**Background**

Panel builders fit 250 A, 690 V moulded-case circuit breakers deep inside steel cabinets. Operators have to switch them with the door shut, and maintenance staff have to lock them off. We need an extended rotary handle: a mechanism on the breaker, a shaft and a handle on the door. Planned volume is 20,000 kits a year.

**Goals**

- A 90° clockwise turn switches on. The handle also resets a tripped breaker.
- At most 80 N at mid-grip when the toggle needs 100 N.
- Withstand 110 N anywhere on the grip, against a stop, a blocked toggle or a padlock.
- Hold the door shut at ON and after a trip, against a 400 N pull. A tool releases it with at most 20 N.
- Take up to three padlocks with 5 to 8 mm shackles, at OFF only. They lock the handle and the door.

**Constraints**

- Breaker: four M4 fixings, 35 mm across by 146 mm high. The toggle is 16 mm thick, its tip 34 mm above the fixing plane. It moves 12.5 mm (15°) each way from the middle, and 3 mm beyond OFF to reset.
- Fixing plane to outer door face: up to 450 mm, cut to suit on site. The door may close 2.5 mm nearer or further.
- Door: 1 to 2.5 mm sheet, 50 mm hole, four 4.2 mm screws on a 65 mm square, hinge at least 200 mm away.
- Mechanism on the breaker, without shaft: within 120 x 175 mm, 80 mm above the fixing plane.
- Door plate: at most 110 mm square. Projection with the lock closed: at most 70 mm.
- IP54 at the door face.
- No conducting path from metal parts inside the cabinet to anything the operator touches.
- Mass: at most 1.3 kg.
- Works cost: at most €15.

# The design

**1. What the hand can do to the mechanism**

I put the crank pin on a 20 mm radius. A 100 N toggle then asks for 100 × 0.020 = 2 N m, or about 2.7 N m with friction (an estimate). At mid-grip, about 46 mm from the axis, that is 59 N.

The lever reaches 65 mm from its axis, so 110 N at its tip gives 7.2 N m. I design for 8 N m. The hardest case is a toggle that jams during reset: with the crank 56° below horizontal, its arm is 20 × cos 56° = 11.2 mm, and 8 N m becomes about 700 N.

**2. Turning a quarter turn into a straight push**

An arm that carries a fork directly would tip the fork 45° each way, so it would need a wider gap to clear the toggle and would lose travel. A rack and pinion keeps the fork straight and would need an 18 mm pitch radius for the same stroke, but it adds teeth and a controlled centre distance. The cost limit favours a blanked crank whose pin runs in a cross slot of a sliding plate.

From 45° below horizontal to 45° above, the slider moves 2 × 20 × sin 45° = 28.3 mm. The ON stop lies at 93° and reset goes 15° past OFF. At the ON stop, with 4° of lag (an estimate), the slider is 13.9 mm from the middle. Fork and slot play take 1.6 mm. The leaning toggle meets the tip of the 7 mm fork arm, which gains 7 × tan 15° = 1.9 mm. That leaves 14.2 mm for the 12.5 mm needed. At 90° itself it is 13.4 mm, and at the reset stop 16.9 mm for 15.5 mm. Both margins are under a tenth, so the lag has to be measured.

**3. A steel frame over the breaker**

Bracket and slider are 2.5 mm S355. At 700 N on a fork arm's tip, 10.25 mm from the middle of the slider's sheet, a 22 mm wide arm sees 700 × 10.25 / 22.9 = 313 MPa, below the 355 MPa yield. A 2 mm sheet would exceed it. This covers the arm only: the web it bends from is 15 mm wide, and the cross slot cuts into it. Its stress has to be worked out before release.

The bracket is a channel, open left and right so that heat can leave. Three hexagon posts guide the slider, and a bent skid steadies its fourth corner. The hub runs in a brass bush.

**4. Where the shaft stays when the door opens**

A shaft of over 400 mm on a door hinged 200 mm away would sweep through the cabinet. So it stays on the breaker, and the handle leaves it.

It is 8 mm square C45 bar, supplied 500 mm long. One M4 screw clamps it in the hub. At 1.8 N m the screw presses with about 1.8 / (0.2 × 0.004) = 2,250 N, and two faces at friction 0.15 hold 675 N.

A plain square bar would go into the hub four ways. Clamped a quarter turn out, it would let the handle show OFF and take a padlock while the breaker is ON. So one corner is bevelled to 4.5 mm from the axis, over the whole length because the hub end is cut on site, and the hub's socket has a flat there at 4.7 mm. A full corner reaches 5.5 mm, so even with 0.1 mm of play it strikes the flat by 0.7 mm. The bevel faces up at OFF and at ON, which leaves full corners below to rest in the coupling socket.

The 0.05 mm play over the bush's 10 mm bore lets the tip of a full-length shaft drop 2.5 mm, and bending adds about 0.45 mm. The coupling socket has a 19 mm funnel for the 2.5 mm tip, so it catches 8 mm of error. It catches less toward the slot that turns the cross pin into line.

**5. Holding the door without trapping it open**

A fixed keyhole in the handle would hold the door, but it could neither be released at ON nor let the door shut at ON. I use a sprung plate instead. A 3 mm cross pin in the shaft passes a notch in the plate at OFF and lies in front of its flat face from about 15° on. By then the slider has moved only 4.1 mm, so the toggle is still on its OFF side.

A recessed tab, pushed 5 mm with a tool, slides the plate 5.5 mm and frees the pin. A ramp behind the plate lets the door latch at ON.

Under 400 N the plate's edge loads the pin up to 8.5 mm from the shaft's face: 400 × 8.5 / 2.65 = 1,280 MPa. A soft pin would bend, so this is a hardened dowel.

**6. One padlock action for handle and door**

Shackles through lever and plate would block the handle, but at OFF the door would still pull free. So a hasp in the lever tips 40° and does two jobs. Its cam drives a 5 mm steel pin 7.9 mm into the door plate, and that pin pushes a plunger whose wedge moves a tooth of the interlock plate behind the cross pin. Pushing the release tab then only moves the tooth further in.

At 8 N m the lock pin, 18 mm from the axis, carries 444 N, or 23 MPa in shear. Away from OFF it meets a closed face and the hasp stays shut.

**7. Sealing and insulating the door side**

Door plate, lever and hasp are glass-filled PA6; the door plate is a V0 grade. Screw holes are blind. The hasp's stainless pivot pin sits in a blind plastic bore.

The 2 mm foam gasket is squeezed to 1.35 mm, where the screw bosses land on the door. The O-ring on the lever's journal has a 2 mm cord in a 1.6 mm gap, a 20% squeeze. A second O-ring seals the plunger, and a foam washer the tab.

**8. Making 20,000 a year**

- Bracket, slider, crank and rear cover: stamped from strip. The bracket's driver slots cross two bends, so they are cut after folding.
- Hub and bush: turned. The hub's square socket, with its flat, runs right through for broaching.
- Crank pin, posts, lock pin and pivot pin: cold headed, so they have no undercuts.
- Shaft: sawn from bar drawn with the bevel, 10 km a year. Tip turned, cross hole drilled and reamed in a nest that takes the bar one way only.
- Door plate, lever, hasp and tab: injection moulded with drafted walls. The plunger is moulded on its side and parted through its axis.
- Coupling socket and interlock plate: zinc die castings. Machining their slots, ramp and square from solid would strain the cost limit.
- Gasket: die cut. Springs: coiled.
- Bought: screws, washers, cross pin, detent ball, O-rings and tab seal.

**9. Order of assembly**

1. Rivet the bush into the bracket, pass the hub through, and stake the crank, with its pin riveted in, to the hub's tail. The square tail would take the crank four ways, so the staking nest has a bevelled peg for the hub's socket and a stop for the crank pin, and takes the two one way only.
2. Screw on the posts, lay the slider over them and rivet on the washers. Press the cross pin into the shaft, in a nest that takes the bevel one way only, so that the pin will stand on the clamp screw's side.
3. Put lock spring, lock pin and hasp into the lever and press in the pivot pin.
4. Add detent spring and ball, door plate, O-ring and coupling socket, then its screw.
5. Fit tab seal, tab, plunger, interlock plate and springs. Screw on the rear cover and stick on the gasket.
6. On site, cut the shaft, clamp it in the hub the one way that it fits, and screw the handle to the door.

**10. Check against the brief**

| Target | Verdict |
|---|---|
| 90° clockwise; reset | 13.4 mm for 12.5 and 16.9 mm for 15.5 by estimate; both to be tested on the breaker |
| 80 N at mid-grip | 59 N by estimate; to be tested |
| 110 N on the grip | Designed for 8 N m against 7.2; slider's web at the fork to be worked out; plastic parts and that web to be tested |
| 400 N on the door | Clamp 675 N by calculation; pin and zinc plate to be tested |
| Tool release, 20 N | Under 15 N by estimate; to be tested |
| Three padlocks, OFF only | 8.4 mm holes take 8 mm shackles; fit of three large bodies and hold with a 5 mm shackle to be tested |
| Breaker interfaces | Met: slots at 35 x 146 mm, 19 mm fork |
| 450 mm depth | Met: 524 mm with the uncut shaft |
| Door ±2.5 mm | Met: ±3 mm |
| Door interfaces | Met: 65 mm square; 16 mm screws for 1 to 2.5 mm sheet; parts behind the plate reach 24.3 mm from the axis, the hole 25 mm. Swing on a 200 mm hinge not shown: to be drawn through and tested |
| 120 x 175 x 80 mm | Met: 105 x 157 x 68 mm |
| Plate 110 mm, projection 70 mm | Met: 96 mm and about 62 mm |
| IP54 | To be tested |
| No conducting path | Met: plastic lies between |
| 1.3 kg | Met: 1.18 kg with the full shaft |
| €15 | Not costed; stamped drive and zinc castings serve it, the shaft's special section and the hub's special broach add to it; quotes needed before release |

These weak spots stay open:

- Three large padlock bodies are a tight fit, as the hasp's holes are only 10 mm apart. If a trial shows that they clash, the holes must be spread, or the buyer asked to limit the body size.
- Between about 15° and 20° the pin is held but the tab cannot free it. The operator has to turn the handle first, and cannot if the breaker jams there. The interlock plate's notch and tooth must change, or the buyer must agree to this.

design.py (build123d, millimetres) builds the pieces and their assembly, and ends with product, the parts list, where each made piece names the folder of its shop programs. Its other words: bodies: what moves as one, the first standing still; joins: how the copies of a body hold; joints: a tree, each at 0 in the pose drawn; holds_by: the pair that keeps a setting, or hand, or load; stops: copies that meet at the end of a range; followers: pushed along until they touch; springs: their two ends; order: each copy with the way it comes from, and how far; show: about six seconds of the product at work; stands: false if it is held, hung or bolted down; mounted: what a wall, door or bench holds; set: formed after fitting; comes_out: pulls right out; pushed: stays until it is moved on; part_of: the larger machine; yearly: how many are made in a year; spec: the ratings, loads, sizes and flows of such a product; tools: tool points with their payload. Part 1 of 2:

FILE: design.py
"""Extended rotary handle for a 250 A moulded-case breaker, at OFF.
Pieces are drawn as the operator sees them: x right, y up, z toward him."""
from math import cos, pi, radians, sin, tan

from build123d import *


# Travels
ON, PAST_ON, RESET = 90, 3, 15  # clockwise to ON, on to the stop, and back past OFF; under load the crank lags by 4
HASP_SWING, RELEASE = 40, 5.5

# Bracket: z = 0 is its front face
SHEET, BEND_R = 2.5, 2
BRACKET_W, BRACKET_H, BRACKET_D, FLANGE_D = 105, 133, 54, 49
LUG_PITCH = (35, 146)  # the breaker's four M4 fixings
LUG_ROOT, LUG_W, LUG_TOP, LUG_SLOT, LUG_WAIST, LUG_TAPER = 16.5, 10.5, 78.5, 4.5, 71, 2
DRIVER_SLOT, DRIVER_SLOT_Y = 8.5, 60
WINDOW, WINDOW_Y = (55, 16, 1.5), -40.5
TRIP_AT, TRIP_D = (-9, -21.5), 8
POSTS = [(-37, 25), (37, 25), (-37, -25)]
SINK_D, BUSH_RIM = 8.4, 17.7
SINK_HOLE, BUSH_HOLE = 5.2, 16.5

# Hub and shaft: bright-drawn square 8 h11. One bevelled corner keeps its cross pin on the clamp screw's side
SHAFT, SHAFT_L, SHAFT_EDGE, SQUARE = 8, 500, 0.4, 8.1
BEVEL, BEVEL_PLAY, BEVEL_ANGLE = 4.5, 0.2, 135  # from the axis, where a full corner reaches 5.5; it faces up at OFF and ON
HUB_D, HUB_H, CLAMP_Z = 17, 14, 10
SHAFT_SEAT, PILOT_D = 22, 8.3  # the fitter may set the shaft 4 deeper or shallower
HUB_JOURNAL, TAIL_FLATS, TAIL_HEAD = 13.95, 12, (16, 0.8)  # a square tail drives the crank; its riveted rim stops the shaft
BUSH_BORE, BUSH_D, BUSH_L, HUB_PLAY = 14, 22, 10, 0.25  # the shaft's tip droops 3, and the funnel finds it within 8 (5 at its slot)
BUSH_NECK = BUSH_HOLE - 0.05
TIP_D, TIP_L, TIP_ANGLE = 2.5, 6, 36
CROSS_D, CROSS_L, CROSS_HOLE, CROSS_FROM_TIP = 3, 20, 2.98, 12  # pressed in until it is flush with the far face
CROSS_REACH = CROSS_L - SHAFT / 2

# Crank, slider and posts: bush and slots are greased
CRANK_R, CRANK_T, CRANK_ENDS = 20, 3, (13, 9)
CRANK_Z = -BUSH_L - HUB_PLAY
THROW = CRANK_R * sin(radians(ON / 2))
OVERTRAVEL = CRANK_R * sin(radians(ON / 2 + RESET)) - THROW
FULL_STROKE = CRANK_R * sin(radians(ON / 2 + PAST_ON)) + THROW
RUNNER_D, TRACK, CROSS_TRACK, RUN_OUT = 6, 6.4, 6.2, 0.2  # posts and pin in their slots
PIN_COLLAR, PIN_TAIL, PIN_HEAD = (10, 1.5), 6, (9, 1.8)
POST_FLATS, POST_TAIL, POST_HEAD, POST_WASHER = 10, 4, (6, 1.5), (4.3, 12, 1)
POST_TAP, POST_DRILL = 9, 11
SLIDER_Z, SLIDER_PLAY = -18, 0.25
STAND_OFF = -SLIDER_Z - 2 * SHEET
SLIDER_HALF, SLIDER_TOP, SLIDER_FOOT, LEG_X, WING_Y = 44, 34.2, -60, -30, -23
SLIDER_HEM, TONGUE_X, TRIP_SLOT, TRIP_SLOT_TOP = -47, 13.5, 10, -38.5
SKID_X, SKID_W = 23.5, 18
SKID_L = STAND_OFF - BEND_R - 0.5
# For a toggle 16 thick that stands 34 above the lugs and goes 12.5 (15 degrees) each way, and 3 more to reset
FORK_GAP, FORK_W, FORK_L, FORK_WINDOW = 19, 22, 7, (27.5, 14.3, 2)
FORK_ROOT = FORK_GAP / 2 - BEND_R

# Escutcheon: z = 0 is its back
PLATE, PLATE_T, PLATE_EDGE, DRAFT = 96, 16, 0.6, 1
WALL, RIB, RIB_L, RIB_DRAFT, LEDGES = 2.4, 1.4, 5, 0.5, (-16, 25)
CEILING = PLATE_T - WALL
FIELD, GROOVE, GROOVE_DEPTH, LABEL, LABEL_Y = 28.3, 1, 0.7, (92, 10, 0.3), 41
OFF_MARK_X, OFF_MARK_R, ON_MARK_Y, ON_MARK_L, MARK_W = -37, 3.7, 32.5, 5, 1.4
JOURNAL, BEARING, COLLAR_D, COLLAR_H, THRUST_D, THRUST_Z = 20, 20.3, 26.4, 7.5, 28, 13.2
CORD, GLAND_D, GLAND_H, LEAD_IN = 2, 23.2, 2.7, 0.3  # O-ring 20 x 2
STOP_R, STOP_W, STOP_LUG, STOP_ANGLE = 18.5, 3, (41, 5), 135
DOOR_PITCH, DOOR_HOLE, DOOR_T = 65, 50, 1.5
GASKET_T, DOOR_GAP = 2, 1.35  # the bosses land on the door when the foam is squeezed by a third
COVER, COVER_SCREWS, COVER_SINK = 90.6, [(0, 32), (0, -32)], (5.5, 3.3)
DOOR_SCREWS = [(x * DOOR_PITCH / 2, y * DOOR_PITCH / 2) for x in (-1, 1) for y in (-1, 1)]
DOOR_BOSS, COVER_BOSS = (8.8, 3.5), (6.4, 2.4)  # outside and pilot hole
COVER_PASS = DOOR_BOSS[0] + 0.7

# Door interlock, greased. Except at OFF the cross pin lies in front of the plate's flat face. Sliding the plate against
# its spring frees the pin at ON and TRIP, and at OFF brings a tooth behind it: so the tab cannot free a padlocked door.
THIN, COVER_BEND, LATCH_Z, LATCH_T, LATCH_PLAY = 1.5, 1.2, 1.6, 2.4, 0.3
LATCH_FACE = LATCH_Z + LATCH_T
LATCH_LEFT, LATCH_RIGHT, LATCH_HALF = -31, 28.5, 22
SLANT = 25  # the plate slides across the pin's path, so that turning and pulling cannot drag it open
SLIDE = Rot(0, 0, SLANT)
TAB_TRAVEL, LATCH_LIFT = RELEASE * cos(radians(SLANT)), RELEASE * sin(radians(SLANT))
KEYHOLE, TOOTH_X, KEY_NOTCH, TOOTH_LEAD = 22, -2.2, (6.3, 17, 2), (3, 5)
CATCH_R = CROSS_REACH + 0.6
RAMP_RISE, RAMP_LAND, RAMP_ANGLE, RAMP_ARC = 6.3, 0.8, 27, (-38, 29)  # behind the plate; the angle is to the pin's travel
TANG, PRONG, LATCH_RIB = (2, 9, 4.5), (11, 3), (32, 3)
COVER_WINDOW = [(-12, -12), (24.5, 20)]  # room for socket, ramp and tooth
TAB_Y, TAB_Z, TAB_D, TAB_END, NOTCH = -7.5, 5.1, 4.4, -47.3, 5
BULKHEAD_X, BULKHEAD, TAB_HOLE, TAB_HEAD = -39.2, (1.8, 9), 4.8, (6.6, 2)  # the wall that the tab passes
TAB_SEAL = (TAB_D, 8, 3)  # a foam washer, stuck to that wall, whose 3.4 bore hugs the tab
TAB_X = BULKHEAD_X + TAB_SEAL[2]
TANG_AT = (TAB_X + TAB_HEAD[1], TAB_Y - LATCH_LIFT / 2)
LATCH_SPRING = (0.4, 4.2, 17)  # wire, outside, fitted; one each for plate and plunger
SPRING_BAY = 5

# Plunger: it seals the lock hole, and when the lock pin drives it back its wedge slides the interlock plate
PLUNGER_D, PLUNGER_TOP, PLUNGER_STOP, PLUNGER_FOOT, PLUNGER_TAIL = 5.3, PLATE_T - 0.1, 4.6, -1.5, (3, 20)
PLUNGER_BACK, PLUNGER_W, PLUNGER_PLAY = 4.3, 4, 0.2
PLUNGER_RING, RING_Z, RING_GROOVE = (3, 1.5), 14, (3.15, 2)  # O-ring 3 x 1.5
WEDGE_RISE, WEDGE_ANGLE, WEDGE_LEAD = 3.5, 33, 0.8
STIRRUP_W, STIRRUP_HOLE, STIRRUP_Z = 8, 3.4, PLUNGER_FOOT - LATCH_SPRING[2]  # the cover's seat for the plunger's spring

# Coupling socket, in the escutcheon's heights
NOSE_D, NOSE_END, FLANGE, FLANGE_T = 21, -12, 26, 3
FUNNEL_D, FUNNEL_L, GUIDE_D, GUIDE_L, PIN_SLOT, FLARE = 19, 6, 11.8, 7, 5, 10.5
SPIGOT, SPIGOT_TOP, SOCKET_FLOOR, END_PLAY = 12.4, 28.5, 26.5, 0.2
FLANGE_Z = THRUST_Z - END_PLAY
SHAFT_ENTRY = (LATCH_FACE + FLANGE_Z) / 2 + CROSS_FROM_TIP  # the door may stand 3 nearer or further

# Lever and hasp: z = 0 is the escutcheon's face
BOSS_R, SHOULDER, LEVER_L, GRIP_HALF, GRIP_CORNER, LEVER_DRAFT = 27.6, 21, 65, 17, 11, 2.5
CROWN = [(-30, 34.5), (10, 41.5), (68, 44)]
UNDERSIDE = [(28.3, 16), (31, 23), (38, 26.5), (70, 32)]
HORN_X, HORN_R, SCALLOP_R, SHOULDER_R, CROWN_R = -10.5, 10, 2, 1.8, 1.5
POCKET_ENDS, POCKET_W, LEVER_TOP = (-24, 39.2), 19.4, 45
HASP_ENDS, HASP_W, ARROW = (-21.5, 38.8), 18.2, [(-19.5, 0), (-10.5, -4.5), (-10.5, 4.5)]
PIVOT, PIVOT_D, PIVOT_L = Vector(-7.5, 30), 4, 29
PIVOT_FLOOR = -14  # the hole is blind, so the pin cannot be driven out
PIVOT_GRIP, PIVOT_PLAY = 0.04, 0.25  # a straight knurl at one end bites into the lever; drawn plain
FLOOR_DROP, FLOOR_SLOPE, FLOOR_END, POCKET_WALL, PIVOT_WEB, LEVER_BOSS = 5.5, 6, 12, 1.8, 6.4, (7, 2.9)
HASP_T, FIN_T, CHEEK_FOOT, CHEEK_T, CHEEK_Y, HEEL = 2.7, 3.2, (12, 20), 3, 5.5, (-6.5, -3)
THROAT, BELLY = (-5.6, 0.6), [(-2.6, -3.9), (4, -4.2)]  # the hasp's underside, from the pivot
# Three 5 to 8 mm padlocks. The holes lie deep, so that the thinnest shackle keeps the lock pin 4.5 in its bore
SHACKLES, SHACKLE_D, SHACKLE_RIM = [(11, 34.3), (19.6, 29), (29.7, 28)], 8.4, 2.2
LOCK_X, LOCK_D, LOCK_HEAD, LOCK_GAP, LOCK_SEAT, CAM_X, CAM_R = -18, 5, (8, 1.5), 0.4, 11, -20, 1
LOCK_HOLE, LOCK_BOSS, LOCK_BARREL, LOCK_MOUTH, LOCK_GUIDE, LOCK_TIE = 5.5, 8.6, 11.6, 10, 14, 3.4
LOCK_TRAVEL = (PIVOT.X - CAM_X) * sin(radians(HASP_SWING)) + CAM_R * (1 - cos(radians(HASP_SWING)))
LOCK_SPRING = (0.5, 6.5, PIVOT.Y - LOCK_HEAD[1] - LOCK_SEAT)  # wire, outside, fitted
WEDGE_X = LOCK_X + PLUNGER_D / 2 - WEDGE_RISE
STIRRUP_X = LOCK_X - PLUNGER_BACK - PLUNGER_PLAY
STIRRUP_ROOT = STIRRUP_X - THIN - COVER_BEND

# Detent: at OFF a sprung ball in the lever drops into a dimple in the escutcheon's face
DETENT_Y, BALL_D, DIMPLE, DETENT_BORE, DETENT_BOSS = 21, 6, (4.4, 1.1), 6.3, 9.8
BALL_Z = (BALL_D ** 2 - DIMPLE[0] ** 2) ** 0.5 / 2
DETENT_SPRING = (0.7, 5.6, 14.3)  # wire, outside, fitted
DETENT_SEAT = SHOULDER - WALL

UP = (Align.CENTER, Align.CENTER, Align.MIN)
DOWN = (Align.CENTER, Align.CENTER, Align.MAX)


def level(z):
    return Plane.XY.offset(z)


def lean(depth, angle):
    return depth * tan(radians(angle))


def drafted(sketch, length, angle):
    """A sketch drawn along z, narrowing by the draft angle."""
    solids = []
    for face in sketch.faces():
        prism = Solid.extrude(face, (0, 0, length))
        sides = prism.faces() - prism.faces().filter_by(Plane.XY)
        solids.append(prism.draft(sides, Plane(face.center(), z_dir=(0, 0, length)), angle))
    return Part(solids)


def turned(*outline):
    """A round piece from the (radius, z) corners of its outline."""
    with BuildPart() as piece:
        with BuildSketch(Plane.XZ):
            Polygon(*outline, align=None)
        revolve(axis=Axis.Z)
    return piece.part


def stepped(z, *steps):
    """The outline of (diameter, length) steps that run back from z."""
    outline = [(0, z)]
    for d, length in steps:
        outline += [(d / 2, z), (d / 2, z - length)]
        z -= length
    return outline + [(0, z)]


def drilled(d, z, depth):
    return turned((0, z), (d / 2, z), (d / 2, z - depth), (0, z - depth - 0.3 * d))


def bent_tab(width, length, t, r, angle=90):
    """A tab that leaves a sheet along +x and bends up."""
    with BuildPart() as tab:
        with BuildSketch(Plane.YZ):
            Rectangle(width, t, align=(Align.CENTER, Align.MIN))
        revolve(axis=Axis((0, 0, t + r), (0, -1, 0)), revolution_arc=angle)
        extrude(tab.faces().filter_by(GeomType.PLANE).sort_by(Axis.X)[-1], length)
    return tab.part


def lug_outline(wide, narrow, waist, top):
    half = [(wide / 2, DRIVER_SLOT_Y), (wide / 2, waist), (narrow / 2, waist + LUG_TAPER), (narrow / 2, top)]
    return half + [(-x, y) for x, y in reversed(half)]


LUG = lug_outline(LUG_ROOT, LUG_W, LUG_WAIST, LUG_TOP)
SLOT = lug_outline(DRIVER_SLOT, LUG_SLOT, LUG_WAIST - LUG_TAPER, LUG_PITCH[1] / 2)
LUGS = [Rot(0, 0, a) * Pos(s * LUG_PITCH[0] / 2, 0) for a in (0, 180) for s in (-1, 1)]


def hat(width, brim):
    """The bracket's folded section."""
    y, front, back = (BRACKET_H - SHEET) / 2, -SHEET / 2, SHEET / 2 - BRACKET_D
    with BuildPart() as section:
        with BuildSketch(Plane.YZ):
            with BuildLine():
                FilletPolyline((-brim, back), (-y, back), (-y, front), (y, front), (y, back), (brim, back),
                               radius=BEND_R + SHEET / 2)
            trace(line_width=SHEET)
        extrude(amount=width / 2, both=True)
    return section.part


def make_bracket():
    with BuildPart() as bracket:
        add(hat(BRACKET_W, LUG_TOP))
        with BuildSketch(level(-FLANGE_D)):  # four lugs
            Rectangle(BRACKET_W, 2 * LUG_TOP)
            with Locations(LUGS):
                Polygon(*LUG, align=None, mode=Mode.SUBTRACT)
        extrude(amount=FLANGE_D - BRACKET_D, mode=Mode.SUBTRACT)
        with BuildSketch():
            with Locations(LUGS):  # screwdriver slots, which narrow to the screw slots
                Polygon(*SLOT, align=None)
                with Locations((0, LUG_PITCH[1] / 2)):
                    Circle(LUG_SLOT / 2)
            with Locations(TRIP_AT):
                Circle(TRIP_D / 2)
            with Locations((0, WINDOW_Y)):
                RectangleRounded(*WINDOW)
        extrude(amount=-BRACKET_D, mode=Mode.SUBTRACT)
        with Locations(POSTS):
            CounterSinkHole(SINK_HOLE / 2, SINK_D / 2, SHEET, 90)
        CounterSinkHole(BUSH_HOLE / 2, BUSH_RIM / 2, SHEET, 90)
    return bracket.part


def make_bush(staked=True):
    bore, neck, rim, body = BUSH_BORE / 2, BUSH_NECK / 2, BUSH_RIM / 2, BUSH_D / 2
    flare = turned((neck, 0), (rim, 0), (neck, neck - rim))
    with BuildPart() as bush:
        add(turned((bore, 0), (neck, 0), (neck, -SHEET), (body, -SHEET), (body, -BUSH_L), (bore, -BUSH_L)))
        add(flare if staked else make_ring(BUSH_BORE, BUSH_NECK, flare.volume / (pi * (neck ** 2 - bore ** 2))))
    return bush.part


def make_hub(staked=True):
    head = Pos(0, 0, CRANK_Z - CRANK_T - TAIL_HEAD[1]) * make_ring(PILOT_D, *TAIL_HEAD)
    with BuildPart() as hub:
        add(turned(*stepped(HUB_H, (HUB_D, HUB_H), (HUB_JOURNAL, -CRANK_Z))))
        chamfer(hub.edges().filter_by(GeomType.CIRCLE).sort_by(Axis.Z)[-1], 0.5)
        with BuildSketch(level(HUB_H)) as square:
            Circle(PILOT_D / 2)
            Rectangle(SQUARE, SQUARE)
            with Locations(Rot(0, 0, BEVEL_ANGLE) * Pos(BEVEL + BEVEL_PLAY, 0)):  # lets the shaft in one way only
                Rectangle(SHAFT, SHAFT, align=(Align.MIN, Align.CENTER), mode=Mode.SUBTRACT)
        extrude(amount=CRANK_Z - HUB_H, mode=Mode.SUBTRACT)
        with BuildSketch(level(CRANK_Z)) as tail:
            Circle(HUB_JOURNAL / 2)
            Rectangle(TAIL_FLATS, TAIL_FLATS, mode=Mode.INTERSECT)
            add(square.sketch_local, mode=Mode.SUBTRACT)
        extrude(amount=-CRANK_T - (0 if staked else head.volume / tail.sketch.area))
        if staked:
            add(head)
        with Locations(Location((0, 0, CLAMP_Z), (-90, 0, 0))):  # M4
            Cylinder(2, HUB_D, align=UP, mode=Mode.SUBTRACT)
    return hub.part


def make_crank():
    with BuildPart() as crank:
        with BuildSketch():
            big, small = CRANK_ENDS
            slant = (big - small) / CRANK_R
            side = Vector(slant, (1 - slant ** 2) ** 0.5)
            a, b = side * big, side * small + Vector(CRANK_R, 0)
            with BuildLine():
                ThreePointArc((a.X, -a.Y), (-big, 0), a)
                Line(a, b)
                ThreePointArc(b, (CRANK_R + small, 0), (b.X, -b.Y))
                Line((b.X, -b.Y), (a.X, -a.Y))
            make_face()
            with Locations((CRANK_R, 0)):
                Circle(PIN_TAIL / 2 + 0.05, mode=Mode.SUBTRACT)
        extrude(amount=-CRANK_T)
        with BuildSketch():
            RectangleRounded(TAIL_FLATS + 0.1, TAIL_FLATS + 0.1, 2.4, rotation=-ON / 2)
        extrude(amount=-CRANK_T, mode=Mode.SUBTRACT)
    return crank.part


def rivet_tail(d, grip, head, staked):
    return [(d, grip), head] if staked else [(d, grip + head[1] * (head[0] / d) ** 2)]


def crank_pin_outline(staked=True):
    """z = 0 is the shoulder on the crank; the tail points to -z."""
    length = CRANK_Z - CRANK_T - SLIDER_Z + 1
    return stepped(length, (RUNNER_D, length - PIN_COLLAR[1]), PIN_COLLAR, *rivet_tail(PIN_TAIL, CRANK_T, PIN_HEAD, staked))


def make_crank_pin(staked=True):
    return turned(*crank_pin_outline(staked))


def post_outline(staked=True):
    return stepped(0, (POST_FLATS, STAND_OFF - SLIDER_PLAY), (RUNNER_D, SHEET + 2 * SLIDER_PLAY),
                   *rivet_tail(POST_TAIL, POST_WASHER[2], POST_HEAD, staked))


def make_guide_post(staked=True):
    with BuildPart() as post:
        add(turned(*post_outline(staked)).split(level(SLIDER_PLAY - STAND_OFF), Keep.BOTTOM))
        with BuildSketch():  # a spanner holds the post while its screw is driven
            RegularPolygon(POST_FLATS / 2, 6, major_radius=False)
        extrude(amount=SLIDER_PLAY - STAND_OFF)
        add(drilled(3.3, 0, POST_DRILL), mode=Mode.SUBTRACT)
        CounterSinkHole(2, 2.5, POST_TAP, 90)  # M4
    return post.part


def slider_outline():
    left, right = TRIP_AT[0] - TRIP_SLOT / 2, TRIP_AT[0] + TRIP_SLOT / 2
    skid_top, neck = SLIDER_HEM + SKID_W, SKID_X - 2 * SHEET
    return [(-SLIDER_HALF, SLIDER_TOP), (-SLIDER_HALF, SLIDER_FOOT), (LEG_X, SLIDER_FOOT), (LEG_X, SLIDER_HEM),
            (left, SLIDER_HEM), (left, TRIP_SLOT_TOP), (right, TRIP_SLOT_TOP), (right, SLIDER_FOOT),
            (TONGUE_X, SLIDER_FOOT), (TONGUE_X, SLIDER_HEM), (SKID_X, SLIDER_HEM), (SKID_X, skid_top),
            (neck, skid_top), (neck, WING_Y), (SLIDER_HALF, WING_Y), (SLIDER_HALF, SLIDER_TOP)]


def make_slider():
    sway = CRANK_R * (1 - cos(radians(ON / 2 + RESET)))
    with BuildPart() as slider:
        with BuildSketch() as web:
            Polygon(*slider_outline(), align=None)
            fillet(web.vertices().filter_by(lambda v: abs(v.X - SKID_X) > 0.1), SHEET)
            with Locations([(x, y + (OVERTRAVEL - FULL_STROKE) / 2) for x, y in POSTS]):
                SlotCenterToCenter(FULL_STROKE + OVERTRAVEL + 2 * RUN_OUT, TRACK, rotation=90, mode=Mode.SUBTRACT)
            with Locations((sway / 2 - CRANK_R, -THROW)):  # cross slot
                SlotCenterToCenter(sway + 2, CROSS_TRACK, mode=Mode.SUBTRACT)
            with Locations([(0, s * (FORK_ROOT + FORK_WINDOW[1] / 2) - THROW) for s in (-1, 1)]):  # the fork's arms come out of these
                RectangleRounded(*FORK_WINDOW, mode=Mode.SUBTRACT)
        extrude(amount=SHEET)
        with Locations([Pos(0, s * FORK_ROOT - THROW, SHEET) * Rot(0, 0, s * 90) * Rot(180, 0, 0) for s in (-1, 1)]):
            add(bent_tab(FORK_W, FORK_L, SHEET, BEND_R))
        with Locations((SKID_X, SLIDER_HEM + SKID_W / 2)):
            add(bent_tab(SKID_W, SKID_L, SHEET, BEND_R))
    return slider.part


def make_shaft():
    """z = 0 is the tip."""
    r = TIP_D / 2 + lean(TIP_L, TIP_ANGLE)
    with BuildPart() as shaft:
        with BuildSketch():
            RectangleRounded(SHAFT, SHAFT, SHAFT_EDGE)
            with Locations(Rot(0, 0, BEVEL_ANGLE) * Pos(BEVEL, 0)):
                Rectangle(SHAFT, SHAFT, align=(Align.MIN, Align.CENTER), mode=Mode.SUBTRACT)
        extrude(amount=-SHAFT_L)
        add(turned((TIP_D / 2, 0), (r, 0), (r, -TIP_L)), mode=Mode.SUBTRACT)
        with Locations((0, 0, -CROSS_FROM_TIP)):
            Cylinder(CROSS_HOLE / 2, SHAFT, rotation=(90, 0, 0), mode=Mode.SUBTRACT)
    return shaft.part


def rim_notch():
    """The way in for a tool, to the release tab."""
    with BuildPart() as notch:
        with BuildSketch(Plane.YZ.offset(-PLATE / 2)):
            with Locations((TAB_Y, TAB_Z)):
                Circle(NOTCH / 2)
                Trapezoid(NOTCH + 2 * lean(TAB_Z, 4), TAB_Z, 86, align=(Align.CENTER, Align.MAX))
        extrude(amount=WALL + 0.5, both=True)
    return notch.part


def tab_bore():
    return Solid.make_cylinder(TAB_HOLE / 2, PLATE / 2, Plane((BULKHEAD_X + 1, TAB_Y, TAB_Z), z_dir=(-1, 0, 0)))


def make_escutcheon():
    inside = PLATE / 2 - WALL
    root = RIB / 2 - lean(CEILING - LATCH_FACE, RIB_DRAFT)
    left, right = LATCH_LEFT - root, LATCH_RIGHT + RELEASE + root
    with BuildPart() as plate:
        with BuildSketch():
            RectangleRounded(PLATE, PLATE, 2 * PLATE_EDGE)
        extrude(amount=PLATE_T, taper=DRAFT)
        with BuildSketch():
            RectangleRounded(2 * inside, 2 * inside, 2 * PLATE_EDGE)
        extrude(amount=CEILING, taper=DRAFT, mode=Mode.SUBTRACT)
        fillet(plate.edges().filter_by_position(Axis.Z, CEILING - 0.1, PLATE_T + 0.1), PLATE_EDGE)
        # Face: four grooves round the field, the two position marks, the label recess
        with BuildSketch(level(PLATE_T)):
            with PolarLocations(FIELD, 4):
                with Locations((0, FIELD)):
                    Rectangle(GROOVE, PLATE, align=(Align.CENTER, Align.MAX))
            with Locations((0, LABEL_Y - LABEL[1] / 2)):
                Rectangle(PLATE, PLATE, align=(Align.CENTER, Align.MIN), mode=Mode.SUBTRACT)
            with Locations((OFF_MARK_X, 0)):
                Circle(OFF_MARK_R)
                Circle(OFF_MARK_R - MARK_W, mode=Mode.SUBTRACT)
            with Locations((0, ON_MARK_Y)):
                Rectangle(MARK_W, ON_MARK_L)
        extrude(amount=-GROOVE_DEPTH, mode=Mode.SUBTRACT)
        with Locations((0, LABEL_Y, PLATE_T)):
            Box(*LABEL, align=DOWN, mode=Mode.SUBTRACT)
        # Bosses for the cover; guides and stops of the interlock plate; a bay for its spring
        with BuildSketch(mode=Mode.PRIVATE) as ribs:
            with Locations(COVER_SCREWS):
                Circle(COVER_BOSS[0] / 2)
            with Locations(SLIDE):
                with Locations([((left + right) / 2, s * (LATCH_HALF + LATCH_PLAY + root)) for s in (-1, 1)]):
                    Rectangle(right - left + RIB, RIB)
                with Locations([(x, s * (LATCH_HALF - RIB_L / 2 + root)) for x in (left, right) for s in (-1, 1)]):
                    Rectangle(RIB, RIB_L)
                with Locations((LATCH_RIGHT + LATCH_SPRING[2] + root, 0)):
                    Rectangle(RIB, SPRING_BAY + 2 * RIB)
                    with GridLocations(0, SPRING_BAY + RIB, 1, 2):
                        Rectangle(RIB_L, RIB, align=(Align.MAX, Align.CENTER))
        add(drafted(level(CEILING) * ribs.sketch, THIN - CEILING, RIB_DRAFT))
        with BuildSketch(mode=Mode.PRIVATE) as ledges:  # in front of the interlock plate
            with Locations([(x, s * (LATCH_HALF - RIB_L / 2 + root)) for x in LEDGES for s in (-1, 1)]):
                Rectangle(RIB, RIB_L)
        add(drafted(level(CEILING) * SLIDE * ledges.sketch, LATCH_FACE + LATCH_PLAY - CEILING, RIB_DRAFT))
        # A wall down to the gasket shuts the tab's notch off from the inside
        reach = BULKHEAD_X + inside + 1
        with BuildSketch(mode=Mode.PRIVATE) as bulkhead:
            with Locations((-inside - 1, TAB_Y)):
                Rectangle(reach, BULKHEAD[1], align=(Align.MIN, Align.CENTER))
                Rectangle(reach - BULKHEAD[0], BULKHEAD[1] - 2 * RIB, align=(Align.MIN, Align.CENTER), mode=Mode.SUBTRACT)
        add(drafted(level(CEILING) * bulkhead.sketch, -CEILING, RIB_DRAFT))
        add([rim_notch(), tab_bore()], mode=Mode.SUBTRACT)
        with Locations([(x, y, -DOOR_GAP) for x, y in DOOR_SCREWS]):  # bosses for the door
            Cone(DOOR_BOSS[0] / 2 - lean(PLATE_T, RIB_DRAFT), DOOR_BOSS[0] / 2, CEILING + DOOR_GAP, align=UP)
        for places, (_, pilot), z in ((DOOR_SCREWS, DOOR_BOSS, -DOOR_GAP), (COVER_SCREWS, COVER_BOSS, 0)):
            with Locations([(x, y, z) for x, y in places]):
                Cone(pilot / 2, pilot / 2 - lean(PLATE_T, RIB_DRAFT), PLATE_T - 0.7 * WALL - z, align=UP, mode=Mode.SUBTRACT)
        # Two curved stops for the socket's lugs
        with BuildSketch(mode=Mode.PRIVATE) as ring:
            Circle(STOP_R + STOP_W / 2)
            Circle(STOP_R - STOP_W / 2, mode=Mode.SUBTRACT)
            for turn in (RESET, -ON - PAST_ON):
                Rectangle(PLATE, STOP_LUG[1], rotation=STOP_ANGLE + turn, mode=Mode.SUBTRACT)
        for stop in ring.sketch.faces().sort_by(SortBy.AREA)[:2]:
            add(drafted(level(CEILING) * stop, FLANGE_Z - FLANGE_T - END_PLAY - CEILING, RIB_DRAFT))
        # Bore for lock pin and plunger, and the detent's dimple
        with Locations((LOCK_X, 0, PLUNGER_STOP)):
            Cone(LOCK_BOSS / 2, LOCK_BOSS / 2 + 0.1, CEILING - PLUNGER_STOP, align=UP)
            Cone(LOCK_HOLE / 2 + 0.1, LOCK_HOLE / 2, PLATE_T - PLUNGER_STOP, align=UP, mode=Mode.SUBTRACT)
            Cone(LOCK_HOLE / 2 + LEAD_IN, LOCK_HOLE / 2, 2 * LEAD_IN, align=UP, mode=Mode.SUBTRACT)
        with Locations((0, DETENT_Y, PLATE_T)):
            Cone(DIMPLE[0] / 2 - lean(DIMPLE[1], 40), DIMPLE[0] / 2, DIMPLE[1], align=DOWN, mode=Mode.SUBTRACT)
        # Thrust face, bearing collar and O-ring gland
        with Locations((0, 0, THRUST_Z)):
            Cylinder(THRUST_D / 2, WALL, align=UP)
            Cone(COLLAR_D / 2, COLLAR_D / 2 - 0.2, COLLAR_H, align=UP)
            Cone(BEARING / 2, BEARING / 2 + lean(COLLAR_H, RIB_DRAFT), COLLAR_H, align=UP, mode=Mode.SUBTRACT)
            Cylinder(GLAND_D / 2, GLAND_H, align=UP, mode=Mode.SUBTRACT)
            Cone(GLAND_D / 2 + LEAD_IN, GLAND_D / 2, 2 * LEAD_IN, align=UP, mode=Mode.SUBTRACT)
    return plate.part


def below_crown(drop=0):
    """All that lies behind the lever's arched front."""
    arch = [(x, z - drop) for x, z in CROWN]
    with BuildPart() as block:
        with BuildSketch(Plane.XZ):
            with BuildLine():
                ThreePointArc(*arch)
                Polyline(arch[0], (arch[0][0], END_PLAY), (arch[2][0], END_PLAY), arch[2])
            make_face()
        extrude(amount=PLATE / 2, both=True)
    return block.part


def under_grip():
    """Room for the fingers."""
    foot, end = (BOSS_R + 0.4, 0), UNDERSIDE[3]
    with BuildPart() as room:
        with BuildSketch(Plane.YZ):
            with BuildLine():
                ThreePointArc(*UNDERSIDE[:3])
                Polyline(UNDERSIDE[2], end, (end[0], 0), foot, UNDERSIDE[0])
            make_face()
        revolve(axis=Axis.Z)
    return room.part


def lever_body(wall=0):
    """The conical hub, scalloped each side, and the grip; with a wall, the hollow in them."""
    with BuildPart() as scallop:
        with BuildSketch(level(LEVER_TOP)) as plan:
            with Locations((HORN_X - HORN_R - wall, GRIP_HALF - wall - lean(LEVER_TOP, LEVER_DRAFT))):
                RectangleRounded(LEVER_L, LEVER_L, HORN_R + wall, align=Align.MIN)
        add(drafted(plan.sketch, SHOULDER - wall - LEVER_TOP, LEVER_DRAFT))
        fillet(scallop.edges().group_by(Axis.Z)[0], SCALLOP_R + wall)
    with BuildPart() as body:
        Cone(BOSS_R - wall, BOSS_R - wall - lean(LEVER_TOP, LEVER_DRAFT), LEVER_TOP, align=UP)
        add([scallop.part, scallop.part.mirror(Plane.XZ)], mode=Mode.SUBTRACT)
        if not wall:
            skirt = body.faces().filter_by(GeomType.CONE).sort_by(SortBy.AREA)[-1]
            fillet([e for e in skirt.edges() if 1 < e.center().Z < LEVER_TOP - 1 and abs(e.center().Y) > 1], SHOULDER_R)
        with BuildSketch(mode=Mode.PRIVATE) as grip:
            Rectangle(LEVER_L - wall, 2 * (GRIP_HALF - wall), align=(Align.MIN, Align.CENTER))
            fillet(grip.vertices().group_by(Axis.X)[-1], GRIP_CORNER - wall)
        add(drafted(grip.sketch, LEVER_TOP, LEVER_DRAFT))
        add(below_crown(wall), mode=Mode.INTERSECT)
        fillet(body.faces().sort_by(Axis.Z)[-1].edges(), wall / 4 or CROWN_R)
    return body.part


def obround(ends, width, grown=0):
    """The hasp's outline, or its pocket's, drawn back from the lever's front."""
    with BuildSketch(level(LEVER_TOP)) as plan:
        with Locations((sum(ends) / 2, 0)):
            SlotOverall(ends[1] - ends[0] + 2 * grown, width + 2 * grown)
    return drafted(plan.sketch, -PIVOT.Y, 1)


def pocket_floor(drop):
    return Plane(Pos(PIVOT.X, 0, PIVOT.Y) * Rot(0, -FLOOR_SLOPE, 0)).offset(-FLOOR_DROP - drop)


def pocket(grown=0):
    room = obround(POCKET_ENDS, POCKET_W, grown).split(pocket_floor(grown))
    return room.fillet(0.5 + grown / 2, room.faces().sort_by(Axis.Z)[0].edges())


def floor_window():
    """The pocket's outer half has no floor, so that the hasp's cheeks pass."""
    return obround(POCKET_ENDS, POCKET_W).split(pocket_floor(POCKET_WALL)).split(Plane.YZ.offset(FLOOR_END))


def lock_bore():
    """Guide, spring barrel, and a tapered mouth that leads the pin's head in."""
    r, head, lowest = LOCK_D / 2 + 0.1, LOCK_HEAD[0] / 2, PIVOT.Y - LOCK_HEAD[1] - LOCK_TRAVEL
    return turned((0, 0), (r + 0.1, 0), (r, LOCK_SEAT), (head - 0.4, LOCK_SEAT), (head + 0.3, lowest),
                  (LOCK_MOUTH / 2, PIVOT.Y - FLOOR_DROP), (0, PIVOT.Y - FLOOR_DROP))


def spigot(play, top):
    """The square drive from lever to socket; one full corner lets it in one way only."""
    with BuildSketch(level(FLANGE_Z)) as square:
        Rectangle(SPIGOT + play, SPIGOT + play)
        corners = square.vertices().sort_by(Axis((0, 0, 0), (1, 1, 0)))
        fillet(corners[:3], 2.6)
        fillet(square.vertices().sort_by(Axis((0, 0, 0), (1, 1, 0)))[-1], 0.8)
    return drafted(square.sketch, top - FLANGE_Z, 1)


def pivot_bore(d):
    return Solid.make_cylinder(d / 2, PLATE, Plane((PIVOT.X, PIVOT_FLOOR, PIVOT.Y), z_dir=(0, 1, 0)))


def lever_post():  # the journal, with the square recess and the screw boss in it
    post_end, seat = THRUST_Z - PLATE_T, SPIGOT_TOP - PLATE_T
    with BuildPart() as post:
        with Locations((0, 0, post_end)):
            Cone(JOURNAL / 2, JOURNAL / 2 + lean(PIVOT.Y - 2, 0.5), PIVOT.Y - 2, align=UP)
        chamfer(post.edges().sort_by(Axis.Z)[0], 2 * LEAD_IN)
        add(Pos(0, 0, -PLATE_T) * spigot(0.1, PLATE_T + SHOULDER + 1.5), mode=Mode.SUBTRACT)
        with Locations((0, 0, seat)):
            Cone(LEVER_BOSS[0] / 2, LEVER_BOSS[0] / 2 + 0.15, SHOULDER + 2 - seat, align=UP)
            Cone(LEVER_BOSS[1] / 2, LEVER_BOSS[1] / 2 - 0.15, SHOULDER + 3 - seat, align=UP, mode=Mode.SUBTRACT)
    return post.part


def lever_hollow():  # cored from behind
    guide, barrel, web, top = LOCK_BOSS / 2, LOCK_BARREL / 2, PIVOT_WEB / 2, PIVOT.Y - FLOOR_DROP
    with BuildPart() as hollow:
        add(lever_body(WALL))
        add([pocket(POCKET_WALL), lever_post()], mode=Mode.SUBTRACT)
        with Locations((LOCK_X, 0)):  # the lock pin's spring barrel, then its guide, tied to the skirt
            add(turned((0, LOCK_SEAT - 3), (guide, LOCK_SEAT - 3), (barrel, LOCK_SEAT - 1), (barrel + 0.2, top), (0, top)),
                mode=Mode.SUBTRACT)
        with BuildSketch(mode=Mode.PRIVATE) as tie:
            with Locations((LOCK_X, 0)):
                SlotOverall(LOCK_GUIDE, LOCK_BOSS + 0.6, rotation=90)
                Rectangle(BOSS_R, LOCK_TIE, align=(Align.MAX, Align.CENTER))
        add(drafted(level(top) * tie.sketch, -top, RIB_DRAFT), mode=Mode.SUBTRACT)
        with Locations((0, DETENT_Y)):  # the detent's barrel
            Cone(DETENT_BOSS / 2, DETENT_BOSS / 2 + lean(SHOULDER, RIB_DRAFT), SHOULDER, align=UP, mode=Mode.SUBTRACT)
        with Locations((0, DETENT_Y, END_PLAY)):
            Cone(DETENT_BORE / 2, DETENT_BORE / 2 - lean(DETENT_SEAT, RIB_DRAFT), DETENT_SEAT - END_PLAY, align=UP)
        with BuildSketch(Plane.XZ):  # webs that carry the pivot pin
            with Locations(PIVOT):
                Circle(web)
                Trapezoid(PIVOT_WEB + 2 * lean(10, 2), 10, 92, align=(Align.CENTER, Align.MIN))
        extrude(amount=GRIP_HALF, both=True, mode=Mode.SUBTRACT)
    return hollow.part


def make_lever():
    with BuildPart() as lever:
        add(lever_body())
        add(lever_post())
        for cut in (under_grip(), lever_hollow(), pocket(), floor_window(), Pos(LOCK_X, 0) * lock_bore(), pivot_bore(PIVOT_D - PIVOT_GRIP)):
            add(cut, mode=Mode.SUBTRACT)
    return lever.part


def on_floor(along, swing=0):
    """The point of the hasp that lies on the pocket's floor when it has swung so far."""
    return PIVOT + Vector(along, -FLOOR_DROP).rotate(Axis.Z, FLOOR_SLOPE - swing)


def make_hasp():
    cam, heel = Vector(CAM_X, PIVOT.Y + CAM_R), [on_floor(along, HASP_SWING) for along in HEEL]
    belly = [PIVOT + corner for corner in BELLY]
    eye, (_, middle, outer) = SHACKLE_D / 2 + SHACKLE_RIM, SHACKLES
    fin = [(cam.X - CAM_R - 0.5, LEVER_TOP), (cam.X - CAM_R, cam.Y), PIVOT + THROAT, *belly, (PIVOT.X + 9, LEVER_TOP)]
    cheek = [(heel[0].X - 0.5, LEVER_TOP), *heel, *belly, *map(on_floor, CHEEK_FOOT), (middle[0] - eye / 2, middle[1] - eye),
             (outer[0] + eye, outer[1] - eye - 0.5), (outer[0] + eye + 0.5, LEVER_TOP)]
    with BuildPart() as hasp:
        add(below_crown())
        add(below_crown(HASP_T), mode=Mode.SUBTRACT)
        # A fin with the cam; two cheeks with stop heels and shackle holes, set wide so that no bow dips into the pocket
        for outline, t, places in ((fin, FIN_T, [0]), (cheek, CHEEK_T, [-CHEEK_Y, CHEEK_Y])):
            with BuildPart():
                with BuildSketch(Plane.XZ) as side:
                    Polygon(*outline, align=None)
                    if outline is fin:
                        with Locations(cam):
                            Circle(CAM_R)
                    else:
                        fillet(side.vertices().sort_by(Axis.Y)[0], eye)
                extrude(amount=HASP_W, both=True)
                with BuildSketch(mode=Mode.PRIVATE) as plan:
                    with Locations([(0, y) for y in places]):
                        Rectangle(PLATE, t)
                add(drafted(level(LEVER_TOP) * plan.sketch, -PIVOT.Y, 0.6), mode=Mode.INTERSECT)
                add(below_crown(1), mode=Mode.INTERSECT)
        add(obround(HASP_ENDS, HASP_W), mode=Mode.INTERSECT)
        add(pivot_bore(PIVOT_D + PIVOT_PLAY), mode=Mode.SUBTRACT)
        with BuildSketch(Plane.XZ):
            with Locations(SHACKLES):
                Circle(SHACKLE_D / 2)
        extrude(amount=HASP_W, both=True, mode=Mode.SUBTRACT)
        with BuildPart(mode=Mode.SUBTRACT):  # pointer
            with BuildSketch():
                Polygon(*ARROW, align=None)
            extrude(amount=LEVER_TOP)
            add(below_crown(0.4), mode=Mode.SUBTRACT)
    return hasp.part


def socket_bore():
    """A funnel and a round guide centre the shaft; a flared slot turns its cross pin into line; then the square takes it."""
    grip_z = FLANGE_Z - CROSS_D / 2 + CROSS_FROM_TIP - TIP_L
    mouth, guide_end = SQUARE + 2 * lean(grip_z - NOSE_END, DRAFT), NOSE_END + FUNNEL_L + GUIDE_L
    side = [(FLARE / 2, NOSE_END), (PIN_SLOT / 2, NOSE_END + FUNNEL_L), (PIN_SLOT / 2 - lean(FLANGE_Z - NOSE_END, DRAFT), FLANGE_Z)]
    with BuildPart() as bore:
        with BuildSketch(mode=Mode.PRIVATE) as square:
            RectangleRounded(mouth, mouth, 0.9)
        add(drafted(level(NOSE_END) * square.sketch, SOCKET_FLOOR - NOSE_END, DRAFT))
        with BuildSketch(Plane.XZ):
            Polygon(*side, *[(-x, z) for x, z in reversed(side)], align=None)
        extrude(amount=-CROSS_REACH)
        add(turned((0, NOSE_END), (FUNNEL_D / 2, NOSE_END), (GUIDE_D / 2, NOSE_END + FUNNEL_L),
                   (GUIDE_D / 2 - lean(GUIDE_L, 2), guide_end), (0, guide_end + GUIDE_L)))
    return bore.part


def make_socket():
    back = FLANGE_Z - FLANGE_T
    with BuildPart() as socket:
        with Locations((0, 0, back)):
            Cone(NOSE_D / 2 - lean(back - NOSE_END, 1), NOSE_D / 2, back - NOSE_END, align=DOWN)
        with BuildSketch(mode=Mode.PRIVATE) as flange:
            Circle(FLANGE / 2)
            RectangleRounded(*STOP_LUG, 0.6, rotation=STOP_ANGLE)
        add(drafted(level(FLANGE_Z) * flange.sketch, -FLANGE_T, 2))
        fillet(socket.faces().filter_by(Plane.XY).sort_by(Axis.Z)[1].inner_wires()[0].edges(), 0.8)
        add(spigot(0, SPIGOT_TOP))
        fillet(socket.faces().filter_by(Plane.XY).sort_by(Axis.Z)[2].inner_wires()[0].edges(), 0.35)
        add(socket_bore(), mode=Mode.SUBTRACT)
        with Locations((0, 0, SOCKET_FLOOR)):
            Cone(2.05, 1.9, SPIGOT_TOP - SOCKET_FLOOR, align=UP, mode=Mode.SUBTRACT)
    return socket.part


def make_interlock_plate():
    """z = 0 is the face that holds the cross pin."""
    ramp_end, ramp_r = -RAMP_LAND - RAMP_RISE / tan(radians(RAMP_ANGLE)), CATCH_R + RAMP_RISE
    lead_x, lead_z = TOOTH_X - TOOTH_LEAD[0], -LATCH_T - TOOTH_LEAD[1]
    released = SLIDE * Pos(-RELEASE, 0)  # where the shaft stands with the tab pushed in
    with BuildPart() as plate:
        with BuildSketch():
            with Locations(SLIDE * Pos(LATCH_LEFT, 0)):
                RectangleRounded(LATCH_RIGHT - LATCH_LEFT, 2 * LATCH_HALF, 1, align=(Align.MIN, Align.CENTER))
            with Locations(TANG_AT):
                Rectangle(TANG[1], TANG[1], align=(Align.MIN, Align.CENTER))
            with BuildSketch(mode=Mode.SUBTRACT):  # all that the cross pin sweeps from there
                with Locations(released):
                    Circle(CATCH_R)
                with Locations((TOOTH_X, -KEYHOLE / 2)):
                    Rectangle(PLATE, PLATE, align=Align.MIN, mode=Mode.INTERSECT)
            with Locations(SLIDE * Pos(-RELEASE / 2, 0)):
                SlotCenterToCenter(RELEASE, KEYHOLE, mode=Mode.SUBTRACT)
            with Locations((TOOTH_X, 0)):
                RectangleRounded(*KEY_NOTCH, align=Align.MIN, mode=Mode.SUBTRACT)
            with Locations((WEDGE_X, -LATCH_LIFT / 2)):  # for the plunger
                RectangleRounded(WEDGE_X - STIRRUP_X + TAB_TRAVEL + LATCH_PLAY, PLUNGER_D + LATCH_LIFT + 2, 0.5,
                                 align=(Align.MAX, Align.CENTER), mode=Mode.SUBTRACT)
        extrude(amount=-LATCH_T)
        with BuildSketch(Plane.XZ.offset(LATCH_LIFT / 2)):  # the face that the wedge bears on
            Polygon((WEDGE_X, -WEDGE_LEAD), (WEDGE_X + lean(WEDGE_LEAD, WEDGE_ANGLE), 0), (WEDGE_X, 0), align=None)
        extrude(amount=(PLUNGER_D + LATCH_LIFT + 1) / 2, both=True, mode=Mode.SUBTRACT)
        with BuildSketch(released * Rot(0, 0, RAMP_ARC[0]) * Plane.XZ.location):  # ramp
            Polygon((CATCH_R, -LATCH_T), (CATCH_R, ramp_end), (ramp_r + RAMP_LAND, ramp_end),
                    (ramp_r + RAMP_LAND - lean(ramp_end, DRAFT), -LATCH_T), align=None)
        revolve(axis=Axis(released), revolution_arc=RAMP_ARC[1] - RAMP_ARC[0])
        ends = plate.faces().filter_by(GeomType.PLANE).filter_by_position(Axis.Z, ramp_end + 1, -LATCH_T - 1)
        draft(ends, Plane((0, 0, -LATCH_T), z_dir=(0, 0, -1)), 2)
        with Locations(released * Location((0, 0, ramp_end), RAMP_ARC[0] - 1)):
            Cone(ramp_r, CATCH_R, -RAMP_LAND - ramp_end, RAMP_ARC[1] - RAMP_ARC[0] + 2, align=None, mode=Mode.SUBTRACT)
        with BuildSketch(Plane.XZ.offset(-KEYHOLE / 2)):  # backs the tooth, and leads the pin into the notch
            Polygon((TOOTH_X, -LATCH_T), (lead_x - 1.5, -LATCH_T), (lead_x - 1, lead_z), (lead_x, lead_z), align=None)
        extrude(amount=KEYHOLE / 2 - KEY_NOTCH[1])
        with BuildSketch():  # seats for tab and spring, and a rib that bridges the notch
            with Locations(Pos(*TANG_AT), SLIDE * Pos(LATCH_RIGHT - TANG[0], 0)):
                Rectangle(*TANG[:2], align=(Align.MIN, Align.CENTER))
            with Locations(SLIDE * Pos((sum(LEDGES) - RELEASE) / 2, (KEY_NOTCH[1] + LATCH_HALF) / 2)):
                RectangleRounded(*LATCH_RIB, 1)
        extrude(amount=TANG[2], taper=DRAFT)
        with Locations(SLIDE * Location((LATCH_RIGHT - 1, 0, 0), (0, 90, 0))):
            add(make_dowel(PRONG[1], PRONG[0] + 1))
    return plate.part


def make_plunger():
    """In the escutcheon's heights."""
    r, notch = PLUNGER_D / 2, WEDGE_X - LOCK_X - PLUNGER_PLAY
    start, ledge = LATCH_FACE - WEDGE_LEAD - PLUNGER_PLAY / 2, LATCH_Z - 2 * PLUNGER_PLAY
    with BuildPart() as plunger:
        add(turned(*stepped(PLUNGER_TOP, (PLUNGER_D, PLUNGER_TOP - PLUNGER_FOOT), PLUNGER_TAIL)))
        chamfer(plunger.edges().sort_by(Axis.Z)[0], 0.5)
        with Locations((0, 0, RING_Z - RING_GROOVE[1] / 2)):
            add(make_ring(RING_GROOVE[0], LOCK_HOLE, RING_GROOVE[1]), mode=Mode.SUBTRACT)
        with Locations((-PLUNGER_BACK / 2, 0, PLUNGER_FOOT)):  # its back stops on the boss, and slides on the cover's stirrup
            Box(PLUNGER_BACK, PLUNGER_W, PLUNGER_STOP - PLUNGER_FOOT, align=UP)
        with BuildSketch(Plane.XZ):
            Polygon((notch, start), (notch, ledge), (2 * r, ledge), (2 * r, start + (2 * r - notch) / tan(radians(WEDGE_ANGLE))), align=None)
        extrude(amount=PLUNGER_D, both=True, mode=Mode.SUBTRACT)
    return plunger.part


def make_release_tab():
    """z = 0 is the face that lies on the seal."""
    length = TAB_X - TAB_END
    with BuildPart() as tab:
        Cone(TAB_D / 2, TAB_D / 2 - lean(length, RIB_DRAFT), length, align=UP)
        fillet(tab.edges().sort_by(Axis.Z)[-1], 0.8)
        Cone(TAB_HEAD[0] / 2 - lean(TAB_HEAD[1], DRAFT), TAB_HEAD[0] / 2, TAB_HEAD[1], align=DOWN)
    return tab.part


def make_rear_cover():
    leg, foot = STIRRUP_X - THIN / 2, STIRRUP_Z - THIN / 2
    (x0, y0), (x1, y1) = COVER_WINDOW
    with BuildPart() as cover:
        with BuildSketch():
            RectangleRounded(COVER, COVER, 2)
            with Locations((x0, y0)):
                RectangleRounded(x1 - x0, y1 - y0, 2, align=Align.MIN, mode=Mode.SUBTRACT)
            with Locations((STIRRUP_ROOT / 2, 0)):  # the stirrup comes out of this
                RectangleRounded(-STIRRUP_ROOT, STIRRUP_W + 4, 0.8, mode=Mode.SUBTRACT)
            with Locations(DOOR_SCREWS):
                Circle(COVER_PASS / 2, mode=Mode.SUBTRACT)
            with Locations((-COVER / 2, TAB_Y)):  # room for the tab's wall and seal
                RectangleRounded(COVER + 2 * TAB_X + 1, BULKHEAD[1] + 1, 1, mode=Mode.SUBTRACT)
        extrude(amount=THIN)
        with BuildSketch(Plane.XZ):
            with BuildLine():
                FilletPolyline((STIRRUP_ROOT - 1, THIN / 2), (leg, THIN / 2), (leg, foot), (LOCK_X + STIRRUP_W / 2, foot), radius=COVER_BEND + THIN / 2)
            trace(line_width=THIN)
        extrude(amount=STIRRUP_W / 2, both=True)
        with Locations((LOCK_X, 0, STIRRUP_Z)):
            Hole(STIRRUP_HOLE / 2, THIN)
        with Locations([Location(at) * Rot(180, 0, 0) for at in COVER_SCREWS]):
            CounterSinkHole(COVER_SINK[1] / 2, COVER_SINK[0] / 2, THIN, 90)
    return cover.part


def make_gasket():  # at its free thickness, without the cabinet's door that squeezes it
    with BuildPart() as gasket:
        with BuildSketch():
            RectangleRounded(PLATE - 1, PLATE - 1, 2)
            Circle(DOOR_HOLE / 2, mode=Mode.SUBTRACT)
            with Locations(DOOR_SCREWS):
                Circle(DOOR_BOSS[0] / 2, mode=Mode.SUBTRACT)
            with Locations(COVER_SCREWS):
                Circle(COVER_SINK[0] / 2 + 0.5, mode=Mode.SUBTRACT)
        extrude(amount=GASKET_T)
    return gasket.part


def lock_pin_outline():
    r, head, length, edge = LOCK_D / 2, LOCK_HEAD[0] / 2, PIVOT.Y - LOCK_GAP, 0.3
    return [(0, 0), (head, 0), (head, edge - LOCK_HEAD[1]), (head - edge, -LOCK_HEAD[1]), (r, -LOCK_HEAD[1]),
            (r, edge - length), (r - edge, -length), (0, -length)]


def make_lock_pin():
    return turned(*lock_pin_outline())


def make_ring(bore, outside, height):
    return turned((bore / 2, 0), (outside / 2, 0), (outside / 2, height), (bore / 2, height))


def make_spring(wire, outside, length):
    return make_ring(outside - 2 * wire, outside, length)


def make_screw(d, length, head_d, head_h=0, point=0):
    """Cross-recessed: a pan head, or countersunk if it has no height."""
    with BuildPart() as screw:
        add(turned((0, 0), (d / 2, 0), (d / 2, (point or 0.45) - length), (0.1 * d if point else d / 2 - 0.45, -length), (0, -length)))
        if head_h:
            Cylinder(head_d / 2, head_h, align=UP)
            fillet(screw.edges().sort_by(Axis.Z)[-1], head_h / 2)
        else:
            Cone(d / 2, head_d / 2, (head_d - d) / 2, align=DOWN)
        for plane in (Plane.XZ, Plane.YZ):
            with BuildSketch(plane):
                with Locations((0, head_h)):
                    Trapezoid(1.1 * d, d / 2, 55, rotation=180, align=(Align.CENTER, Align.MIN))
            extrude(amount=d / 8, both=True, mode=Mode.SUBTRACT)
    return screw.part


def make_dowel(d, length):
    with BuildPart() as dowel:
        Cylinder(d / 2, length, align=UP)
        chamfer(dowel.edges().filter_by(GeomType.CIRCLE), d / 10)
    return dowel.part


def pivot_pin_outline():
    r, lead = PIVOT_D / 2, 0.4
    return [(0, PIVOT_L), (r - lead, PIVOT_L), (r, PIVOT_L - 2 * lead), (r, 0), (0, 0)]


def make_pivot_pin():
    return turned(*pivot_pin_outline())


def make_o_ring(bore, cord):
    with BuildPart() as ring:
        Torus((bore + cord) / 2, cord / 2)
    return ring.part


def make_ball():
    with BuildPart() as ball:
        Sphere(BALL_D / 2)
    return ball.part

# The three frames that pieces are placed in: bracket's face, door, escutcheon's face
DRIVE = Location((0, 0, LUG_TOP), (90, 0, 0))
SHAFT_TIP = HUB_H - SHAFT_SEAT + SHAFT_L
DOOR = DRIVE * Pos(0, 0, SHAFT_TIP - SHAFT_ENTRY)
FACE = DOOR * Pos(0, 0, PLATE_T)

if __name__ == "__main__":
    post, post_screw, door_screw = make_guide_post(), make_screw(4, 10, SINK_D), make_screw(4.2, 16, 8, 3.5, 3.4)
    assembly = Compound(children=[
        DRIVE * make_bracket(),  # Bracket-1
        DRIVE * make_hub(),  # Hub-1
        DRIVE * make_bush(),  # Bush-1
        DRIVE * Location((0, 0, CRANK_Z), 180 + ON / 2) * make_crank(),  # Crank-1
        DRIVE * Location((-THROW, -THROW, CRANK_Z - CRANK_T), (180, 0, 0)) * make_crank_pin(),  # Crank pin-1
        DRIVE * Pos(0, 0, SLIDER_Z) * make_slider(),  # Slider-1
        *[DRIVE * Pos(x, y, -SHEET) * post for x, y in POSTS],  # Guide post
        *[DRIVE * Pos(x, y, SLIDER_Z - SLIDER_PLAY - POST_WASHER[2]) * make_ring(*POST_WASHER) for x, y in POSTS],  # Post washer
        *[DRIVE * Pos(x, y) * post_screw for x, y in POSTS],  # Post screw, thread lock
        DRIVE * Pos(0, 0, SHAFT_TIP) * make_shaft(),  # Shaft-1
        DRIVE * Location((0, SHAFT / 2 + 8, CLAMP_Z), (-90, 0, 0)) * make_screw(4, 8, 8, 3.1),  # Clamp screw, thread lock-1
        DRIVE * Location((0, CROSS_REACH, SHAFT_TIP - CROSS_FROM_TIP), (90, 0, 0)) * make_dowel(CROSS_D, CROSS_L),  # Cross pin-1
        DOOR * make_escutcheon(),  # Escutcheon-1
        DOOR * Pos(0, 0, THRUST_Z + GLAND_H - CORD / 2) * make_o_ring(JOURNAL, CORD),  # O-ring-1
        FACE * make_lever(),  # Lever-1
        FACE * make_hasp(),  # Hasp-1
        FACE * Location((PIVOT.X, PIVOT_FLOOR + PIVOT_L, PIVOT.Y), (90, 0, 0)) * make_pivot_pin(),  # Pivot pin-1
        FACE * Pos(LOCK_X, 0, PIVOT.Y) * make_lock_pin(),  # Lock pin-1
        FACE * Pos(LOCK_X, 0, LOCK_SEAT) * make_spring(*LOCK_SPRING),  # Lock spring-1
        FACE * Pos(0, DETENT_Y, BALL_Z) * make_ball(),  # Detent ball-1
        FACE * Pos(0, DETENT_Y, DETENT_SEAT - DETENT_SPRING[2]) * make_spring(*DETENT_SPRING),  # Detent spring-1
        DOOR * make_socket(),  # Coupling socket-1
        DOOR * Location((0, 0, SOCKET_FLOOR), (180, 0, 0)) * make_screw(3.5, 13, 6.6, 2.9, 2.8),  # Socket screw-1
        DOOR * Pos(0, 0, LATCH_FACE) * make_interlock_plate(),  # Interlock plate-1
        DOOR * Location((TAB_X, TAB_Y, TAB_Z), (0, -90, 0)) * make_release_tab(),  # Release tab-1
        DOOR * Location((TAB_X, TAB_Y, TAB_Z), (0, -90, 0)) * make_ring(*TAB_SEAL),  # Tab seal-1
        DOOR * SLIDE * Location((LATCH_RIGHT, 0, LATCH_FACE), (0, 90, 0)) * make_spring(*LATCH_SPRING),  # Interlock spring-1
        DOOR * Pos(LOCK_X, 0) * make_plunger(),  # Plunger-1
        DOOR * Pos(LOCK_X, 0, RING_Z) * make_o_ring(*PLUNGER_RING),  # Plunger O-ring-1
        DOOR * Pos(LOCK_X, 0, STIRRUP_Z) * make_spring(*LATCH_SPRING),  # Interlock spring-2
        DOOR * make_rear_cover(),  # Rear cover-1
        *[DOOR * Location((x, y, 0), (180, 0, 0)) * make_screw(2.9, 13, COVER_SINK[0], point=2.3) for x, y in COVER_SCREWS],  # Cover screw
        DOOR * Pos(0, 0, -GASKET_T) * make_gasket(),  # Gasket-1
        *[DOOR * Location((x, y, -DOOR_GAP - DOOR_T), (180, 0, 0)) * door_screw for x, y in DOOR_SCREWS],  # Door screw
    ])


def at(frame, *point):
    return list((frame * Pos(*point)).position)


def copies(name, count):
    return [f"{name}-{n + 1}" for n in range(count)]


def put(names, way, travel):
    return {"put": names, "from": way, "travel": travel}
